Subject: Short air cylinder with a rod that does not turn

Hello,

We build bench-top assembly machines. Many stations push, clamp or eject a small part with a shaped tool that has to keep its angle. For these we need a compact pneumatic cylinder, driven by air both ways, with a non-rotating rod. We would take 10,000 a year.

The stroke is 20 mm, +1/0. At 6 bar it must move a load of 85 N out and 67 N in. It also carries a 0.3 kg tool at up to 500 mm/s straight into its own end stops, and the rod tip sees 4 N sideways. The rod may turn by no more than 1 degree either way; we set the tool's starting angle ourselves. It should start moving at 1 bar. The supply is filtered air, 10 bar at most with a proof pressure of 15 bar, at 5 to 60 °C.

The stations stand close together, so the body must stay within 35 x 35 mm, and within 52 mm overall with the rod in. Many of them ride on moving slides, so please keep it under 100 g.

These parts of our machines are fixed:
- two M3 socket head screws, 28.3 mm apart on one diagonal of a 20 mm square centred on the rod, fitted from either end with their heads sunk
- a 20 H9 locating hole in our plate, round the rod
- an M4 stud on the tool, 8 mm into the rod
- M5 fittings with ISO 16030 studs up to 4 mm long, both on one side

Cylinders wait in our store for months, so the ports must arrive clean. The pressure and temperature limits must be readable on the body.

We aim to pay 22 euros each. Your workshop machines pneumatic parts. New tooling is fine if it pays back within two years, and assembly is one person at a bench with small presses.

Regards

---

**What the loads ask for**

A cylinder that has to move briskly should use about 70% of its force. So 85 N out needs about 121 N at 6 bar, or about 200 mm² of piston.

| Bore | Push at 6 bar | Result |
|---|---|---|
| 12 mm | 68 N | too weak |
| 16 mm | 121 N | chosen |
| 20 mm | 188 N | the counterbore for an M3 head starts 10.9 mm from the axis, which leaves a 0.9 mm wall |

The other cases are 15 bar proof, 4 N sideways with the rod out, and the end stops. The tool and 15 g of rod and piston arrive with 0.5 x 0.315 x 0.5² = 0.039 J. I estimate 2.5 kN at the front stop and 3 kN at the rear, still to be tested.

**Keeping the tool's angle**

| Option | At the brief's limits | Verdict |
|---|---|---|
| Two guide rods beside the bore | 8 bore radius + 2 wall + 6 bushing + 1.5 wall = 17.5 mm a side: all 35 mm, no gap, plus a yoke | loses |
| Non-round piston and bore | fits, but the bore can't be turned or burnished | loses on cost |
| Rod with two flats in a shaped bushing | nothing outside the body; needs a shaped seal | chosen |

The rod is 8 mm round and 6 mm across the flats, less 0.05 mm of play. That lets it turn 0.6 degrees each way. Beside the M4 thread, 0.97 mm of wall remains at the flats, and a 6 mm spanner holds the rod while the tool goes on.

The bushing's press fit, backed by two keys, passes the torque into the front cover, and two screws pass it to the tube.

**Closing the bore**

| Option | Verdict |
|---|---|
| Through bore, plug at the rear | one more piece, seal and leak path |
| Blind bore, round cover held by a snap ring | the cover could turn, and the rod with it |
| Blind bore, square cover held by two screws | chosen |

The cover screws use the free diagonal of the 20 mm square. They are M3 x 35 and enter from the rear, because a long shank stretches and stays tight. At 1 N m each pulls about 1/(0.2 x 0.003) = 1.67 kN, so the pair exceeds the estimated 2.5 kN at the front stop; below 0.75 N m it would not. Friction scatter isn't in this sum, so the preload must be measured. Their 3.2 mm holes line the cover up within 0.4 degrees.

The rear wall is 4 mm, or 2.5 mm behind its recess. At proof it sees 0.75 x 1.5 x 8²/2.5² = 12 MPa. The rear stop's 3 kN governs: 3000/(π x 14 x 2.5) = 27 MPa in shear, with bending and fatigue still to be worked out.

**Fitting guide, seal and stroke into the length**

The cover's spigot reaches into the bore and holds the bushing; the rod seal sits ahead of it, in the cover's plate. From tip to rear face, retracted:

3.5 rod + 12.8 cover and spigot + 20.2 travel + 6.5 piston + 4 wall = 47 mm.

The bushing is 7 mm long. A 12 mm one would guide better but use up the 52 mm. With the rod out, 4 N at the tip puts 4 x (29.3 + 6.4)/6.4 = 22 N on the bushing's front edge.

The spare 0.2 mm of travel keeps the stroke above 20 mm if spigot, bore depth and piston are each held to 0.05 mm. Rubber bumpers would fit, but they add two pieces and soften the end position, so the stops are metal.

**Starting at 1 bar**

An O-ring on the piston needs a firmer squeeze and so drags more, while one bar gives only 16 to 20 N. A narrow two-way ring squeezed by 0.15 mm presses with about 19 N. With the rod seal I expect 7 to 10 N of starting friction, to be tested.

The piston must also leave its stops, so air has to get behind it:
- At the rear, a slot across the pad feeds the middle. With a full pad, air would then reach about 128 mm², or 12.8 N at 1 bar, against 6.8 N on the outer ring alone. Lifting the tool can take 10 + 3 = 13 N, so the pad is hollowed, 0.5 mm deep, to a rim 1 mm wide. Less the slot, that rim covers 34 mm²: air reaches 201 - 34 = 167 mm², or 16.7 N, and the estimated 3 kN presses on the rim with 88 MPa, against at least 170 MPa of yield in either alloy.
- At the front, the bushing sits 0.5 mm below the spigot's end and the keyway leads air over its keys. Air reaches about 132 mm², or 13.2 N. That barely covers the same 13 N when the tool hangs from the rod, so this start must be tested too; if it fails, the piston seal's squeeze must come down.

**Ports and air lines**

Each M5 port has 4 mm of full thread and a 1.2 mm drilling into the bore. At 500 mm/s the rear one passes 201 x 500/1.13 = 89 m/s, well below the speed of sound. The piston seal's groove stops 1.1 mm short of the front drilling and 0.3 mm short of the rear one, so in service the seal never crosses their edges.

Valve, throttles and hoses stay outside. There are no cables or sensors.

**Pieces, and what 10,000 a year allows**

| Piece | Material | Process and what it asks |
|---|---|---|
| Tube | aluminium 6063-T6 | sawn from a solid extrusion, bored, burnished, hard anodised; grooves and channels come free from the die |
| Front cover | aluminium 6061-T6 | sawn from extruded bar, turned from both sides, black anodised; one straight 12 mm seat |
| Piston rod | stainless 304 | turned, flats milled, ground, polished |
| Piston | aluminium 6061-T6 | turned from bar, chromated |
| Guide bushing | sintered bronze, oil filled | pressed and sized; small flats at the chamfers spare the punches |
| Rod seal | NBR | compression moulded; parting line kept off the sealing edges |
| Port plug (2) | LDPE | injection moulded, with draft |
| Label | PET film | die cut |
| Piston seal, 14 x 1.2 O-ring, 2 cover screws | NBR, NBR, nickelled alloy steel | bought |

Mass settles the body material: the tube's 18,700 mm³ would weigh 147 g in steel and weighs 50 g in aluminium. The price settles the bushing: sintering forms its two-flat hole and keys without broaching each piece from solid bronze.

**Bench order and service**

1. Push the greased rod seal into the cover, press the bushing in behind it, and roll on the O-ring.
2. Press the piston on the rod's stub, rivet the stub, and fit the piston seal.
3. Pass the cover over the rod's tapered tip.
4. Slide everything into the greased bore and tighten the two screws.
5. Stick on the label and push in the plugs.

For service, two screws release cover, rod and piston together. The bushing stays in, so a worn rod seal is hooked out, and a new one folded in, through the rod hole.

**Check against the brief**

| Target | Verdict |
|---|---|
| Stroke 20 +1/0 | met: 20.2 mm |
| 85 N out, 67 N in at 6 bar | met: 121 and 95 N, less 7 to 10 N of estimated friction |
| 0.3 kg at 500 mm/s into the stops | to be tested, for speed and impact; fatigue of the riveted stub at 2.5 kN to be calculated |
| 4 N sideways | 22 N on the bushing's edge; wear to be tested |
| Turning within 1 degree | 0.6 degrees each way when new; 1 degree comes at 0.085 mm of play, so tolerances must be set and wear tested |
| Start at 1 bar | 16.7 N out and 13.2 N in, against an estimated 7 to 10 N, plus 3 N if the tool has to be lifted; to be tested both ways |
| 10 bar, proof 15 bar | to be tested for leaks; 12 MPa in the rear wall at proof |
| 5 to 60 °C | suits NBR and grease; to be tested |
| 35 x 35 x 52 mm | met: 29.1 x 29.1 x 47 mm; 30.8 mm high with plugs in |
| Under 100 g | met by estimate: 87 g |
| M3, 20 H9, M4 and M5 interfaces | met: holes 28.3 mm apart, 3 mm heads sunk 3.5 mm; 19.98 mm boss; 8 mm of M4 and 4 mm of M5 thread |
| Clean ports, readable limits | ports met by plugs; the label's print isn't in the model yet and must give 10 bar and 5 to 60 °C |
| 22 euros, tooling payback | not costed, so piece prices and tooling must be added up before release; served by the blind bore, extruded section, sintered bushing and bought seals |

Weak spots, open unless settled here:
- The guide is short for its overhang; too much wear would call for a longer bushing.
- The metal stops are hard and uncushioned; should they fail, bumpers must go in.
- Keys and screw holes can set the rod up to 0.8 degrees off square at assembly. The customer's own angle setting absorbs this.
- The 0.3 mm at the rear drilling needs careful length control: drilling, bore depth and piston groove together must err by less.
- The rod can drift when both ports are vented; the customer has to say whether it may.

design.py (build123d, millimetres) builds the pieces and their assembly, and ends with product, the parts list, where each made piece names the folder of its shop programs. Its other words: bodies: what moves as one, the first standing still; joins: how the copies of a body hold; joints: a tree, each at 0 in the pose drawn; loose: taken away before the rest moves; flexible: thin and springy; stops: copies that meet at the end of a range; order: each copy with the way it comes from, and how far; show: about six seconds of the product at work; stands: false if it is held, hung or bolted down; mounted: what a wall, door or bench holds; set: formed after fitting; yearly: how many are made in a year; spec: the ratings, loads, sizes and flows of such a product; drives: what moves each axis; tools: tool points with their payload.

FILE: design.py
"""Compact double-acting air cylinder with a non-rotating rod: bore 16, stroke 20.

All pieces but the plugs are built along their own Z, which points to the rear; their Y points to the ports.
Names that end in _AT are stations along the axis, from the cover's front face.
"""
import math

from build123d import *


# Main sizes
BORE = 16
STROKE = 20
STROKE_SPARE = 0.2  # the stroke is sold as 20 +1/0, so it may never come out short
SIDE = 29
BODY_LENGTH = 23.5 + STROKE
BEVEL = 2.2
CORNER_R = 0.4
LEAD_IN = 0.3
RAMP = 30  # degrees of every lead-in that a seal passes

# Mounting: a 20 x 20 pattern for ISO 4762 M3; the cover screws take its other diagonal
HOLE_PITCH = 20
HOLE_D = 3.5
CBORE_D = 6.5
CBORE_DEPTH = 3.5
SCREW_D, SCREW_PITCH = 3, 0.5
SCREW_LENGTH = 35  # class 12.9, 0.75 to 1.06 N m; the stretch of the long shank keeps it tight
SCREW_HOLE_D = 3.2  # ISO 273 fine, so that the screws clock the cover within 0.4 degrees
SCREW_SUNK = 0.7  # tips below the mounting face: room for a screw 0.5 over length and three lengths held to 0.05
SCREW_HEAD_D, SCREW_HEAD_H = 5.5, 3
SCREW_KEY, SCREW_KEY_DEPTH = 2.5, 1.65
SCREW_TIP = 0.35

# Front cover
COVER_T = 5
BOSS_D, BOSS_H = 20, 1.5  # pilot for a 20 H9 bore in the machine
BOSS_PLAY = 0.02
COVER_EDGE = 0.2
CORNER_D = 38  # the circle through the cover's corners
ROD_HOLE_D = 8.4
SPIGOT_LENGTH = 7.8
PILOT_PLAY, SPIGOT_PLAY = 0.1, 0.12  # with room for both coats and the swell over the bushing
SPIGOT_NOSE = 1  # taper that leaves the front port's drilling open
KEYWAY_W = 2.5  # takes the bushing's keys, and leads air over them at the front stop
GASKET_ID, GASKET_CORD = 14, 1.2
GASKET_ROOT_D, GASKET_GROOVE_W = 14.05, 1.6
GASKET_AT = 9
SEAT_D = 12  # one straight seat: an 8 x 12 U-cup lies on its floor, and the bushing closes it
SEAT_STEP = 0.15  # each of the two ramps that lead seal and bushing in
SEAL_ROOM = 3.6

# Tube
TUBE_LENGTH = BODY_LENGTH - COVER_T
LAND_W = 10
GROOVE_DEPTH, GROOVE_FLOOR = 1.5, 1.5
CHANNEL_DEPTH, CHANNEL_FLOOR = 2.5, 10.5
MOUTH_D, MOUTH_DEPTH = 16.5, 2
FRONT_PORT_AT = 13.5
REAR_PORT_AT = BODY_LENGTH - 5.5
PORT_D, PORT_PITCH = 5, 0.8  # M5 x 0.8, for ISO 16030 fittings with a gasket
PORT_THREAD_DEPTH = 4  # full thread, for the longest stud of that standard
PORT_TAP_LEAD = PORT_PITCH  # of a short-lead bottoming tap
PORT_DEPTH = 6  # its floor has the same pressure on both sides
PORT_MOUTH_D = 5.6
ORIFICE_D = 1.2
REAR_WALL, FLOOR_R = 4, 0.4  # the bore is blind, so the rear chamber has no joint to seal
RECESS_D, RECESS_DEPTH = 14, 1.5

# Piston rod
ROD_D, ROD_FLATS = 8, 6  # a 6 mm spanner fits the flats
ROD_PLAY = 0.05  # about 0.6 degrees of twist each way
ROD_BLEND = 0.5
ROD_OUT = 3.5  # retracted, from the cover's front face
ROD_TIP_D = 7
ROD_THREAD_D, ROD_THREAD_PITCH, ROD_THREAD_DEPTH = 4, 0.7, 8  # M4 x 0.7 for the tool
ROD_TAP_LEAD = 2 * ROD_THREAD_PITCH
ROD_DRILL_DEPTH = 11
ROD_MOUTH_D = 4.6
DRILL_POINT = 140
STUB_D, STUB_GRIP = 5, 0.025
RIVET_D, RIVET_SUNK = 7, 0.5

# Piston
PISTON_PLAY = 0.14
FRONT_LAND, REAR_LAND = 1.9, 1  # the front one carries the stop pad
PISTON_GROOVE_D, PISTON_GROOVE_W = 11.5, 1.7
FRONT_PAD_D, FRONT_PAD_H = 14, 0.5
REAR_PAD_D, REAR_RIM_W = 13, 1  # hollowed to a rim, which strikes the rear wall close to its edge
AIR_SLOT_W, AIR_SLOT_DEPTH = 2, RIVET_SUNK  # leads air through the rim at its stop, into a hollow of the same depth

# Piston seal, drawn free: a narrow, waisted two-way ring for air, lightly squeezed; the pressure does the rest
PISTON_SEAL_W = 1.4
PISTON_SEAL_GRIP = 0.15
PISTON_SEAL_WAIST_R = 0.3

# Guide bushing, oil filled; two keys clock it and stop it in the cover, and a two-flat arbor keeps its hole to size as it is pressed in
BUSH_LENGTH = 7
BUSH_GRIP = 0.04
BUSH_SUNK = 0.5
PUNCH_FLAT = 0.15
KEY_SPAN, KEY_LENGTH = 14.5, 1.5
KEY_PLAY = 0.1

# Rod seal, drawn free: its lips reach into the rod and the seat. In service it is hooked out and folded in through the rod hole
SEAL_W = 3.3
SEAL_HEEL = 1.2
SEAL_PLAY = 0.05
INNER_LIP_GRIP, OUTER_LIP_GRIP = 0.25, 0.2
LIP_BEVEL = 0.5  # from the sealing edges to the end face, where the inner lip opens wider than the rod
LIP_END_T, LIP_ROOT_T = 0.55, 0.75
WIPER_LENGTH, WIPER_WALL = 1.2, 1.25  # its flats clock the seal in the cover

# Shipping plug
PLUG_HEAD_D, PLUG_HEAD_T = 7.5, 0.9
PLUG_GAP = 0.9
PLUG_STEM_D = 4.6  # the 4.2 crests of the M5 thread bite into it
PLUG_NOSE_D, PLUG_NOSE_LENGTH = 3.8, 4
PLUG_CORE_D = 2.2
PLUG_DRAFT = 1.5
PLUG_EDGE_R = 0.2
PLUG_LIFT = 10

# Label
LABEL_LENGTH, LABEL_T, LABEL_R = 30, 0.1, 2
LABEL_LEG = 4
LABEL_AT = 8.6

# What follows from these
HALF = SIDE / 2
MOUNT_HOLES = [(s * HOLE_PITCH / 2, s * HOLE_PITCH / 2) for s in (1, -1)]
SCREW_HOLES = [(-x, y) for x, y in MOUNT_HOLES]
RAMP_RUN = 1 / math.tan(math.radians(RAMP))
SPIGOT_END_AT = COVER_T + SPIGOT_LENGTH
BUSH_AT = SPIGOT_END_AT - BUSH_SUNK - BUSH_LENGTH
KEYWAY_DEPTH = BUSH_SUNK + KEY_LENGTH
KEYWAY_AT = SPIGOT_END_AT - KEYWAY_DEPTH
SEAL_AT = BUSH_AT - SEAL_ROOM
WIPER_AT = SEAL_AT - WIPER_LENGTH - 2 * SEAL_PLAY
SCREW_CBORE_DEPTH = BODY_LENGTH - SCREW_LENGTH - SCREW_SUNK
TRAVEL = STROKE + STROKE_SPARE
PISTON_AT = SPIGOT_END_AT + TRAVEL
FLOOR_AT = BODY_LENGTH - REAR_WALL
PISTON_LENGTH = FLOOR_AT - PISTON_AT
PISTON_GROOVE_Z = FRONT_PAD_H + FRONT_LAND
PISTON_BACK_Z = PISTON_GROOVE_Z + PISTON_GROOVE_W + REAR_LAND
ROD_LENGTH = ROD_OUT + PISTON_AT
STUB_LENGTH = PISTON_LENGTH - RIVET_SUNK
ROD_TAP_DRILL = ROD_THREAD_D - ROD_THREAD_PITCH
ROD_TAP_DEPTH = ROD_THREAD_DEPTH + ROD_TAP_LEAD
PORT_TAP_DRILL = PORT_D - PORT_PITCH
PORT_TAP_DEPTH = PORT_THREAD_DEPTH + PORT_TAP_LEAD
PORTS_Z = [FRONT_PORT_AT - COVER_T, REAR_PORT_AT - COVER_T]
PLUG_STEM_LENGTH = PORT_DEPTH + PLUG_GAP


def cover_corners():
    """The square with bevelled corners."""
    right = [(HALF - BEVEL, HALF), (HALF, HALF - BEVEL), (HALF, BEVEL - HALF), (HALF - BEVEL, -HALF)]
    return (right + [(-x, y) for x, y in reversed(right)])[::-1]


def tube_corners():
    """The extruded section: a port land between two grooves, and a channel in each other side."""
    land, floor = LAND_W / 2, CHANNEL_FLOOR / 2
    mouth, web = floor + CHANNEL_DEPTH, HALF - CHANNEL_DEPTH
    right = [
        (land, HALF), (land, HALF - GROOVE_DEPTH), (land + GROOVE_FLOOR, HALF - GROOVE_DEPTH),
        (land + GROOVE_FLOOR + GROOVE_DEPTH, HALF), (HALF - BEVEL, HALF), (HALF, HALF - BEVEL),
        (HALF, mouth), (web, floor), (web, -floor), (HALF, -mouth),
        (HALF, BEVEL - HALF), (HALF - BEVEL, -HALF), (mouth, -HALF), (floor, -web),
    ]
    return (right + [(-x, y) for x, y in reversed(right)])[::-1]


def profile(corners):
    """An extruded outline with the die's corner radius."""
    with BuildSketch() as section:
        Polygon(*corners, align=None)
        fillet(section.vertices(), CORNER_R)
    return section.sketch


def two_flats(grow=0.0, z=0.0):
    """The rod's nominal section, grown all round, at height z."""
    with BuildSketch(Plane.XY.offset(z)) as section:
        Circle(ROD_D / 2 + grow)
        Rectangle(ROD_FLATS + 2 * grow, 2 * ROD_D, mode=Mode.INTERSECT)
        fillet(section.vertices(), ROD_BLEND + grow)
    return section.sketch


def half_section(*points):
    """A section to revolve about Z, from (diameter, z) points."""
    with BuildSketch(Plane.XZ) as section:
        Polygon(*[(d / 2, z) for d, z in points], align=None)
    return section.sketch


def facing_front(holes):
    return [Plane((x, y, 0), z_dir=(0, 0, -1)) for x, y in holes]


def facing_rear(holes, z):
    return [Plane((x, y, z), z_dir=(0, 0, 1)) for x, y in holes]


def tube_bore():
    """(diameter, z) into the tube: mouth, seal ramp, and the bore down to its floor."""
    ramp_end = MOUTH_DEPTH + (MOUTH_D - BORE) / 2 * RAMP_RUN
    return [(MOUTH_D + 2 * LEAD_IN, 0), (MOUTH_D, LEAD_IN * RAMP_RUN), (MOUTH_D, MOUTH_DEPTH), (BORE, ramp_end), (BORE, FLOOR_AT - COVER_T)]


def rear_recess():
    """(diameter, z) into the shallow recess of the rear face."""
    return [(RECESS_D + 2 * LEAD_IN, TUBE_LENGTH), (RECESS_D, TUBE_LENGTH - LEAD_IN), (RECESS_D, TUBE_LENGTH - RECESS_DEPTH)]


def make_tube():
    floor = FLOOR_AT - COVER_T
    with BuildPart() as tube:
        extrude(profile(tube_corners()), TUBE_LENGTH)
        # Blind bore, roller burnished to Ra 0.2 before it is hard anodised
        revolve(half_section((0, 0), *tube_bore(), (0, floor)), Axis.Z, mode=Mode.SUBTRACT)
        fillet(tube.edges().filter_by(GeomType.CIRCLE).sort_by_distance((0, 0, floor))[0], FLOOR_R)
        revolve(half_section((0, TUBE_LENGTH), *rear_recess(), (0, TUBE_LENGTH - RECESS_DEPTH)), Axis.Z, mode=Mode.SUBTRACT)
        # Mounting holes; their front ends are plain, so that the cover's counterbores lie on solid metal
        with Locations(*facing_front(MOUNT_HOLES)):
            CounterSinkHole(HOLE_D / 2, HOLE_D / 2 + LEAD_IN, TUBE_LENGTH, 90)
        with Locations(*facing_rear(MOUNT_HOLES, TUBE_LENGTH)):
            CounterSinkHole(CBORE_D / 2, CBORE_D / 2 + LEAD_IN, CBORE_DEPTH, 90)
        # Holes for the cover screws, whose heads are sunk in the rear face
        with Locations(*facing_front(SCREW_HOLES)):
            CounterSinkHole(SCREW_HOLE_D / 2, HOLE_D / 2 + LEAD_IN, TUBE_LENGTH, 90)
        with Locations(*facing_rear(SCREW_HOLES, TUBE_LENGTH)):
            CounterSinkHole(CBORE_D / 2, CBORE_D / 2 + LEAD_IN, SCREW_CBORE_DEPTH, 90)
        # Ports, each with a narrow drilling into the bore
        with Locations(*[Plane((0, HALF, z), z_dir=(0, 1, 0)) for z in PORTS_Z]):
            CounterSinkHole(PORT_D / 2, PORT_MOUTH_D / 2, PORT_TAP_DEPTH, 90)
            Hole(PORT_TAP_DRILL / 2, PORT_DEPTH)
            Hole(ORIFICE_D / 2, HALF)
    return tube.part


def spigot_outline():
    """(diameter, z) along the spigot, from the plate to its end: pilot, ramp, gasket land and nose."""
    pilot, land = MOUTH_D - PILOT_PLAY, BORE - SPIGOT_PLAY
    pilot_end = COVER_T + MOUTH_DEPTH - LEAD_IN
    return [
        (pilot, COVER_T), (pilot, pilot_end), (land, pilot_end + (pilot - land) / 2 * RAMP_RUN),
        (land, SPIGOT_END_AT - SPIGOT_NOSE), (land - 2 * SPIGOT_NOSE / RAMP_RUN, SPIGOT_END_AT),
    ]


def cover_bore():
    """(diameter, z) through the cover: rod hole, seat of seal and bushing, and a wider mouth where the keyway splits the wall."""
    ramp, mouth = SEAT_STEP * RAMP_RUN, SEAT_D + 2 * SEAT_STEP
    return [
        (ROD_HOLE_D, -BOSS_H), (ROD_HOLE_D, SEAL_AT), (SEAT_D, SEAL_AT), (SEAT_D, KEYWAY_AT - ramp),
        (mouth, KEYWAY_AT), (mouth, SPIGOT_END_AT - ramp), (mouth + 2 * SEAT_STEP, SPIGOT_END_AT),
    ]


def make_front_cover():
    with BuildPart() as cover:
        extrude(profile(cover_corners()), COVER_T)
        with BuildSketch():
            Circle((BOSS_D - BOSS_PLAY) / 2)
        extrude(amount=-BOSS_H)
        chamfer(cover.edges().group_by(Axis.Z)[0], COVER_EDGE)
        # Turned chamfer on the four corners of the front face
        revolve(half_section((CORNER_D - 2 * COVER_EDGE, 0), (CORNER_D + 2, 0), (CORNER_D + 2, COVER_EDGE + 1)), Axis.Z, mode=Mode.SUBTRACT)
        # Spigot with the gasket's groove
        revolve(half_section((0, COVER_T), *spigot_outline(), (0, SPIGOT_END_AT)), Axis.Z)
        with BuildSketch(Plane.XY.offset(GASKET_AT)):
            Circle(MOUTH_D / 2)
            Circle(GASKET_ROOT_D / 2, mode=Mode.SUBTRACT)
        extrude(amount=GASKET_GROOVE_W / 2, both=True, mode=Mode.SUBTRACT)
        # Stepped bore, with a two-flat pocket for the seal's wiper and a keyway for the bushing
        revolve(half_section((0, -BOSS_H), *cover_bore(), (0, SPIGOT_END_AT)), Axis.Z, mode=Mode.SUBTRACT)
        extrude(two_flats(WIPER_WALL + SEAL_PLAY, WIPER_AT), SEAL_AT - WIPER_AT, mode=Mode.SUBTRACT)
        with BuildSketch(Plane.XY.offset(KEYWAY_AT)):
            Rectangle(KEYWAY_W, MOUTH_D)
        extrude(amount=KEYWAY_DEPTH, mode=Mode.SUBTRACT)
        # Counterbored mounting holes, and tapped holes for the cover screws
        with Locations(*facing_front(MOUNT_HOLES)):
            Hole(HOLE_D / 2)
            CounterSinkHole(CBORE_D / 2, CBORE_D / 2 + LEAD_IN, CBORE_DEPTH, 90)
        with Locations(*facing_front(SCREW_HOLES), *facing_rear(SCREW_HOLES, COVER_T)):
            CounterSinkHole(SCREW_D / 2, SCREW_D / 2 + LEAD_IN, COVER_T, 90)
    return cover.part


def rivet_outline():
    """(diameter, z) of the stub's head as it is riveted into the piston."""
    stub, end = STUB_D + STUB_GRIP, ROD_LENGTH + STUB_LENGTH
    return [(stub, end - (RIVET_D - stub) / 2), (RIVET_D, end)]


def make_piston_rod(stub_end=None):
    """Tip at z = 0. stub_end: the outline of the stub's end, if it isn't riveted yet."""
    stub_end = stub_end or rivet_outline()
    flat = (ROD_FLATS - ROD_PLAY) / 2
    point = ROD_TAP_DRILL / 2 / math.tan(math.radians(DRILL_POINT / 2))
    with BuildPart() as rod:
        extrude(two_flats(-ROD_PLAY / 2), ROD_LENGTH)
        # Tapered tip, smaller all round than the seal's free lip
        revolve(half_section((ROD_TIP_D, 0), (ROD_D, 0), (ROD_D, (ROD_D - ROD_TIP_D) / 2 * RAMP_RUN)), Axis.Z, mode=Mode.SUBTRACT)
        with BuildSketch(Plane.XZ):
            Polygon((flat - LEAD_IN, 0), (flat, 0), (flat, LEAD_IN * RAMP_RUN), align=None)
            mirror(about=Plane.YZ)
        extrude(amount=ROD_D / 2, both=True, mode=Mode.SUBTRACT)
        # Stub for the piston
        revolve(half_section((0, ROD_LENGTH), (STUB_D + STUB_GRIP, ROD_LENGTH), *stub_end, (0, stub_end[-1][1])), Axis.Z)
        # Tapped hole for the tool
        with Locations(*facing_front([(0, 0)])):
            CounterSinkHole(ROD_THREAD_D / 2, ROD_MOUTH_D / 2, ROD_TAP_DEPTH, 90)
        drilled = half_section((0, 0), (ROD_TAP_DRILL, 0), (ROD_TAP_DRILL, ROD_DRILL_DEPTH), (0, ROD_DRILL_DEPTH + point))
        revolve(drilled, Axis.Z, mode=Mode.SUBTRACT)
    return rod.part


def piston_outline():
    """(diameter, z) over the piston: front stop pad, the two lands, rear stop pad."""
    d = BORE - PISTON_PLAY
    return [
        (FRONT_PAD_D, 0), (FRONT_PAD_D, FRONT_PAD_H), (d - 2 * LEAD_IN, FRONT_PAD_H), (d, FRONT_PAD_H + LEAD_IN),
        (d, PISTON_BACK_Z - LEAD_IN), (d - 2 * LEAD_IN, PISTON_BACK_Z), (REAR_PAD_D, PISTON_BACK_Z), (REAR_PAD_D, PISTON_LENGTH),
    ]


def make_piston():
    with BuildPart() as piston:
        revolve(half_section((0, 0), *piston_outline(), (0, PISTON_LENGTH)), Axis.Z)
        with BuildSketch(Plane.XY.offset(PISTON_GROOVE_Z)):
            Circle(BORE / 2)
            Circle(PISTON_GROOVE_D / 2, mode=Mode.SUBTRACT)
        extrude(amount=PISTON_GROOVE_W, mode=Mode.SUBTRACT)
        # Reamed for the rod's stub, countersunk for its riveted head
        with Locations((0, 0, PISTON_LENGTH)):
            CounterSinkHole(STUB_D / 2, RIVET_D / 2 + RIVET_SUNK, counter_sink_angle=90)
        chamfer(piston.edges().group_by(Axis.Z)[0].sort_by(SortBy.RADIUS)[0], LEAD_IN)
        # Hollow of the rear pad, and the slot across its rim
        with BuildSketch(Plane.XY.offset(PISTON_LENGTH)):
            Circle(REAR_PAD_D / 2 - REAR_RIM_W)
            Rectangle(AIR_SLOT_W, BORE)
        extrude(amount=-AIR_SLOT_DEPTH, mode=Mode.SUBTRACT)
    return piston.part


def make_guide_bushing(stock=0.0):
    """Leading end on z = 0. stock: what is left a side, outside and in the hole, before sizing."""
    d, key_z = SEAT_D + BUSH_GRIP, BUSH_LENGTH - KEY_LENGTH
    with BuildPart() as bushing:
        # Each chamfer ends in a narrow flat, so that the punches have no feather edge
        nose = [(d - 2 * (PUNCH_FLAT + LEAD_IN), 0), (d - 2 * PUNCH_FLAT, LEAD_IN), (d + 2 * stock, LEAD_IN)]
        revolve(half_section((0, 0), *nose, (d + 2 * stock, BUSH_LENGTH), (0, BUSH_LENGTH)), Axis.Z)
        # Two keys, chamfered where they enter the cover's keyway
        with BuildSketch(Plane.XZ) as key:
            with Locations((0, key_z)):
                Rectangle(KEYWAY_W - KEY_PLAY, KEY_LENGTH, align=(Align.CENTER, Align.MIN))
            chamfer(key.vertices().group_by(Axis.Y)[0], LEAD_IN)
        extrude(amount=KEY_SPAN / 2, both=True)
        extrude(two_flats(-stock), BUSH_LENGTH, mode=Mode.SUBTRACT)
        for face, floor in ((0, LEAD_IN), (BUSH_LENGTH, BUSH_LENGTH - LEAD_IN)):
            loft([two_flats(PUNCH_FLAT + LEAD_IN, face), two_flats(PUNCH_FLAT, floor)], ruled=True, mode=Mode.SUBTRACT)
    return bushing.part


def seal_cup():
    """The room between the rod seal's two lips, which the air spreads."""
    floor_d, mouth_d = SEAT_D - 2 * (SEAL_PLAY + LIP_ROOT_T), SEAT_D - 2 * LIP_END_T
    with BuildPart() as cup:
        revolve(half_section((0, SEAL_HEEL), (floor_d, SEAL_HEEL), (mouth_d, SEAL_W), (0, SEAL_W)), Axis.Z)
        loft([two_flats(SEAL_PLAY + LIP_ROOT_T, SEAL_HEEL), two_flats(SEAL_PLAY + LIP_END_T, SEAL_W)], ruled=True, mode=Mode.SUBTRACT)
    return cup.part


def make_rod_seal():
    """A U-cup, round outside and two-flat inside, heel on z = 0, with a two-flat wiper collar in front."""
    heel_d, edge = SEAT_D - 2 * SEAL_PLAY, SEAL_W - LIP_BEVEL
    outside = [(heel_d, 0), (heel_d, SEAL_HEEL), (SEAT_D + 2 * OUTER_LIP_GRIP, edge), (SEAT_D, SEAL_W)]
    inside = [(-SEAL_PLAY, -WIPER_LENGTH), (SEAL_PLAY, 0), (SEAL_PLAY, SEAL_HEEL), (-INNER_LIP_GRIP, edge), (SEAL_PLAY, SEAL_W)]
    with BuildPart() as seal:
        revolve(half_section((0, 0), *outside, (0, SEAL_W)), Axis.Z)
        extrude(two_flats(WIPER_WALL), -WIPER_LENGTH)
        chamfer(seal.edges().group_by(Axis.Z)[0], LEAD_IN)
        loft([two_flats(grow, z) for grow, z in inside], ruled=True, mode=Mode.SUBTRACT)
        add(seal_cup(), mode=Mode.SUBTRACT)
    return seal.part


def make_piston_seal():
    """Two beads, one on the groove's root and one on the bore, with a waist between them."""
    bead = PISTON_SEAL_W / 2
    with BuildPart() as seal:
        with BuildSketch(Plane.XZ) as section:
            with Locations((PISTON_GROOVE_D / 2 + bead, 0), (BORE / 2 + PISTON_SEAL_GRIP - bead, 0)):
                Circle(bead)
            waist = section.vertices().sort_by(Axis.Y)
            fillet([waist[0], waist[-1]], PISTON_SEAL_WAIST_R)
        revolve(axis=Axis.Z)
    return seal.part


def make_tube_gasket():
    with BuildPart() as gasket:
        Torus((GASKET_ID + GASKET_CORD) / 2, GASKET_CORD / 2)
    return gasket.part


def make_cover_screw():
    with BuildPart() as screw:
        Cylinder(SCREW_HEAD_D / 2, SCREW_HEAD_H, align=(Align.CENTER, Align.CENTER, Align.MIN))
        chamfer(screw.edges().sort_by(Axis.Z)[-1], LEAD_IN)
        Cylinder(SCREW_D / 2, SCREW_LENGTH, align=(Align.CENTER, Align.CENTER, Align.MAX))
        chamfer(screw.edges().sort_by(Axis.Z)[0], SCREW_TIP)
        with BuildSketch(Plane.XY.offset(SCREW_HEAD_H)):
            RegularPolygon(SCREW_KEY / 2, 6, major_radius=False)
        extrude(amount=-SCREW_KEY_DEPTH, mode=Mode.SUBTRACT)
    return screw.part


def make_port_plug():
    """A flat head on z = 0 over a hollow, tapered stem."""
    with BuildPart() as plug:
        with BuildSketch():
            Circle(PLUG_HEAD_D / 2)
        extrude(amount=PLUG_HEAD_T, taper=PLUG_DRAFT)
        fillet(plug.edges().sort_by(Axis.Z)[-1], PLUG_EDGE_R)
        with BuildSketch():
            Circle(PLUG_STEM_D / 2)
        extrude(amount=-PLUG_STEM_LENGTH, taper=PLUG_DRAFT)
        # Tapered nose, which finds the port and stays clear of the hole below the thread
        nose = [(PLUG_NOSE_D, -PLUG_STEM_LENGTH), (PLUG_STEM_D, -PLUG_STEM_LENGTH), (PLUG_STEM_D, PLUG_NOSE_LENGTH - PLUG_STEM_LENGTH)]
        revolve(half_section(*nose), Axis.Z, mode=Mode.SUBTRACT)
        with BuildSketch(Plane.XY.offset(-PLUG_STEM_LENGTH)):
            Circle(PLUG_CORE_D / 2)
        extrude(amount=PLUG_STEM_LENGTH, taper=PLUG_DRAFT, mode=Mode.SUBTRACT)
    return plug.part


def make_label():
    """Film wrapped over a corner rail; the origin is the corner of the square, at the label's front end."""
    reach = BEVEL + LABEL_LEG
    with BuildPart() as label:
        with BuildSketch() as section:
            Polygon((-SIDE, 0), (-SIDE, -SIDE), (0, -SIDE), (0, -BEVEL), (-BEVEL, 0), align=None)
            rail = fillet(section.vertices(), CORNER_R)
            offset(amount=LABEL_T)
            add(rail, mode=Mode.SUBTRACT)
            Rectangle(2 * reach, 2 * reach, mode=Mode.INTERSECT)
        extrude(amount=LABEL_LENGTH)
        fillet(label.edges().filter_by(lambda e: abs(e.length - LABEL_T) < 1e-4), LABEL_R)
    return label.part


def on_axis(at, across=0.0, up=0.0):
    """The place of a piece whose Z lies along the bore, at a station."""
    return Location(Plane((at, across, HALF + up), x_dir=(0, 1, 0), z_dir=(1, 0, 0)))


def over_port(at):
    return Location((at, 0, SIDE + PLUG_GAP))


if __name__ == "__main__":
    screw, plug = make_cover_screw(), make_port_plug()
    assembly = Compound(children=[
        on_axis(COVER_T) * make_tube(),  # Tube-1
        on_axis(0) * make_front_cover(),  # Front cover-1
        on_axis(SEAL_AT) * make_rod_seal(),  # Rod seal-1
        on_axis(BUSH_AT) * make_guide_bushing(),  # Guide bushing-1
        on_axis(GASKET_AT) * make_tube_gasket(),  # Tube gasket-1
        on_axis(-ROD_OUT) * make_piston_rod(),  # Piston rod-1
        on_axis(PISTON_AT) * make_piston(),  # Piston-1
        on_axis(PISTON_AT + PISTON_GROOVE_Z + PISTON_GROOVE_W / 2) * make_piston_seal(),  # Piston seal-1
        *[on_axis(BODY_LENGTH - SCREW_CBORE_DEPTH, *hole) * screw for hole in SCREW_HOLES],  # Cover screw
        *[over_port(at) * plug for at in (FRONT_PORT_AT, REAR_PORT_AT)],  # Port plug
        on_axis(LABEL_AT, HALF, HALF) * make_label(),  # Label-1
    ])

# Ratings: 6 bar is the usual supply, 10 bar the limit, 15 bar the proof pressure
USUAL_BAR, MOST_BAR, PROOF_BAR = 6, 10, 15
NEWTONS_A_BAR = math.pi / 4 * BORE**2 / 10
PULL_NEWTONS_A_BAR = NEWTONS_A_BAR - two_flats().area / 10
PUSH_LOAD, PULL_LOAD = 85, 67  # newtons: 70% of what 6 bar gives each way
SIDE_LOAD = 4  # newtons
FRONT, REAR, UP = [-1, 0, 0], [1, 0, 0], [0, 0, 1]
ROD_TIP = [-ROD_OUT, 0, HALF]
IN_PORT_Z = SIDE - PORT_DEPTH + 1
IN_BORE_Z = HALF + (BORE + REAR_PAD_D) / 4
PORT_THREADS = [{"male": False, "d": PORT_D, "pitch": PORT_PITCH, "from": [0, HALF, z], "to": [0, HALF - PORT_THREAD_DEPTH, z]} for z in PORTS_Z]
ROD_THREADS = [{"male": False, "d": ROD_THREAD_D, "pitch": ROD_THREAD_PITCH, "from": [0, 0, 0], "to": [0, 0, ROD_THREAD_DEPTH]}]

product = {
    "name": "Compact non-rotating air cylinder, bore 16, stroke 20",
    "yearly": 10000,
    "pieces": {
        "Tube": {"folder": "tube", "material": "aluminium 6063-T6", "finish": "anodised aluminium", "threads": PORT_THREADS},
        "Front cover": {"folder": "front_cover", "material": "aluminium 6061-T6", "finish": "black anodised"},
        "Rod seal": {"folder": "rod_seal", "material": "rubber NBR", "finish": "black rubber"},
        "Guide bushing": {"folder": "guide_bushing", "material": "sintered bronze", "finish": "bronze"},
        "Piston rod": {"folder": "piston_rod", "material": "stainless steel 304", "finish": "stainless steel", "set": True, "threads": ROD_THREADS},
        "Piston": {"folder": "piston", "material": "aluminium 6061-T6", "finish": "aluminium"},
        "Port plug": {"folder": "port_plug", "material": "LDPE", "finish": "#e6e6e0 plastic"},
        "Label": {"folder": "label", "material": "PET", "finish": "black plastic", "flexible": True},
        "Tube gasket": {"bought": f"ORING {GASKET_ID}x{GASKET_CORD}", "material": "rubber NBR", "finish": "black rubber"},
        "Piston seal": {"bought": f"two-way pneumatic piston seal {BORE} x {PISTON_GROOVE_D} x {PISTON_SEAL_W}, 70 Shore A", "material": "rubber NBR", "finish": "black rubber"},
        "Cover screw": {"bought": f"ISO4762 M{SCREW_D}x{SCREW_LENGTH}", "material": "alloy steel 42CrMo4", "finish": "nickel"},
    },
    "bodies": {
        "barrel": ["Tube-1", "Front cover-1", "Rod seal-1", "Guide bushing-1", "Tube gasket-1", "Cover screw-1", "Cover screw-2", "Label-1"],
        "rod": ["Piston rod-1", "Piston-1", "Piston seal-1"],
        "front plug": ["Port plug-1"],
        "rear plug": ["Port plug-2"],
    },
    "joins": [
        ["Guide bushing-1", "Front cover-1", "press"],
        ["Piston rod-1", "Piston-1", "press"],
        ["Piston rod-1", "Piston-1", "stake"],
        ["Label-1", "Tube-1", "glue"],  # self-adhesive
    ],
    "joints": [
        {"name": "stroke", "type": "slide", "on": "barrel", "moves": "rod", "at": [PISTON_AT, 0, HALF], "axis": FRONT, "range": [0, TRAVEL]},
        # The shipping plugs are no axes: they stick in the threads' crests, and are pulled right off before the air lines go in
        {"name": "front plug", "type": "slide", "on": "barrel", "moves": "front plug", "at": [FRONT_PORT_AT, 0, SIDE], "axis": UP, "range": [0, PLUG_LIFT], "loose": True},
        {"name": "rear plug", "type": "slide", "on": "barrel", "moves": "rear plug", "at": [REAR_PORT_AT, 0, SIDE], "axis": UP, "range": [0, PLUG_LIFT], "loose": True},
    ],
    "stops": [
        {"joint": "stroke", "at": 0, "between": ["Piston-1", "Tube-1"]},
        {"joint": "stroke", "at": TRAVEL, "between": ["Piston-1", "Front cover-1"]},
    ],
    # Supply: air only, from a 5/2 valve outside. The rear port extends the rod, the front port retracts it.
    # Rated on the push, as cylinders are; the rod's section leaves 95 N of pull at 6 bar, and 159 N at 10 bar.
    "drives": [{"joint": "stroke", "by": ["Tube-1", "Piston-1"], "rated": round(USUAL_BAR * NEWTONS_A_BAR), "peak": round(MOST_BAR * NEWTONS_A_BAR), "speed": 500, "brake": False}],
    # The mass that the rod carries into the metal stops at full speed; along its axis it moves PUSH_LOAD out and PULL_LOAD in
    "tools": [{"on": "Piston rod-1", "at": ROD_TIP, "payload_kg": 0.3}],
    # Greased for life: 0.3 g of lithium soap grease NLGI 2 goes on bore, rod and all three seals, and fills the rod seal's cup
    "order": [
        {"put": ["Tube-1"]},
        {"group": "cover", "steps": [
            {"put": ["Front cover-1"]},
            {"put": ["Rod seal-1"], "from": REAR, "travel": 20},
            {"put": ["Guide bushing-1"], "from": REAR, "travel": 12},
            {"put": ["Tube gasket-1"], "from": REAR, "travel": 10},
        ]},
        {"group": "cartridge", "steps": [
            {"put": ["Piston rod-1"]},
            {"put": ["Piston-1"], "from": REAR, "travel": 12},
            {"put": ["Piston seal-1"], "from": REAR, "travel": 10},
            {"put": ["@cover"], "from": FRONT, "travel": 25},
        ]},
        {"put": ["@cartridge"], "from": FRONT, "travel": 45},
        {"put": ["Cover screw-1", "Cover screw-2"], "from": REAR, "travel": 50},
        {"put": ["Label-1"], "from": [0, 1, 1], "travel": 10},
        {"put": ["Port plug-1", "Port plug-2"], "from": UP, "travel": PLUG_LIFT},
    ],
    "show": [
        {"move": {"front plug": PLUG_LIFT, "rear plug": PLUG_LIFT}, "seconds": 1},
        {"move": {"stroke": TRAVEL}, "seconds": 1.2},
        {"move": {"stroke": 0}, "seconds": 1.2},
        {"move": {"stroke": TRAVEL}, "seconds": 0.7},
        {"move": {"stroke": 0}, "seconds": 0.7},
        {"move": {"front plug": 0, "rear plug": 0}, "seconds": 1},
    ],
    "stands": False,
    "mounted": ["Tube-1"],  # by two M3 screws of the machine, through tube and cover
    "spec": {
        "size": [ROD_OUT + BODY_LENGTH, SIDE, SIDE + PLUG_GAP + PLUG_HEAD_T],
        "grams": 87,
        "mates": [["Tube-1", "M5"], ["Piston rod-1", "M4"], ["Tube-1", "holes 28.3"]],
        "work": [
            {"drive": "stroke", "by": "fluid", "out": "stroke", "travel": STROKE, "newtons": PUSH_LOAD, "rated": round(USUAL_BAR * NEWTONS_A_BAR)},
            {"drive": "stroke", "by": "fluid", "out": "stroke", "travel": STROKE, "newtons": PULL_LOAD, "rated": round(USUAL_BAR * PULL_NEWTONS_A_BAR)},
        ],
        "loads": [
            {"in": "Tube-1", "bar": PROOF_BAR},
            {"on": "Piston rod-1", "newtons": round(MOST_BAR * NEWTONS_A_BAR), "way": REAR, "at": ROD_TIP},
            {"on": "Piston rod-1", "newtons": SIDE_LOAD, "at": ROD_TIP},
        ],
        "flows": [
            {"of": "air", "bar": MOST_BAR, "in": [REAR_PORT_AT, 0, IN_PORT_Z], "out": [(PISTON_AT + PISTON_BACK_Z + FLOOR_AT) / 2, 0, IN_BORE_Z], "open": {"stroke": 0}, "bore": ORIFICE_D},
            {"of": "air", "bar": MOST_BAR, "in": [FRONT_PORT_AT, 0, IN_PORT_Z], "out": [SPIGOT_END_AT + STROKE / 2, 0, IN_BORE_Z], "open": {"stroke": 0}, "bore": ORIFICE_D},
            # At the front stop, air still gets round the spigot's nose and through its keyway
            {"of": "air", "bar": MOST_BAR, "in": [FRONT_PORT_AT, 0, IN_PORT_Z], "out": [SPIGOT_END_AT - BUSH_SUNK / 2, 0, HALF - (ROD_D + SEAT_D) / 4], "open": {"stroke": TRAVEL}},
        ],
    },
}
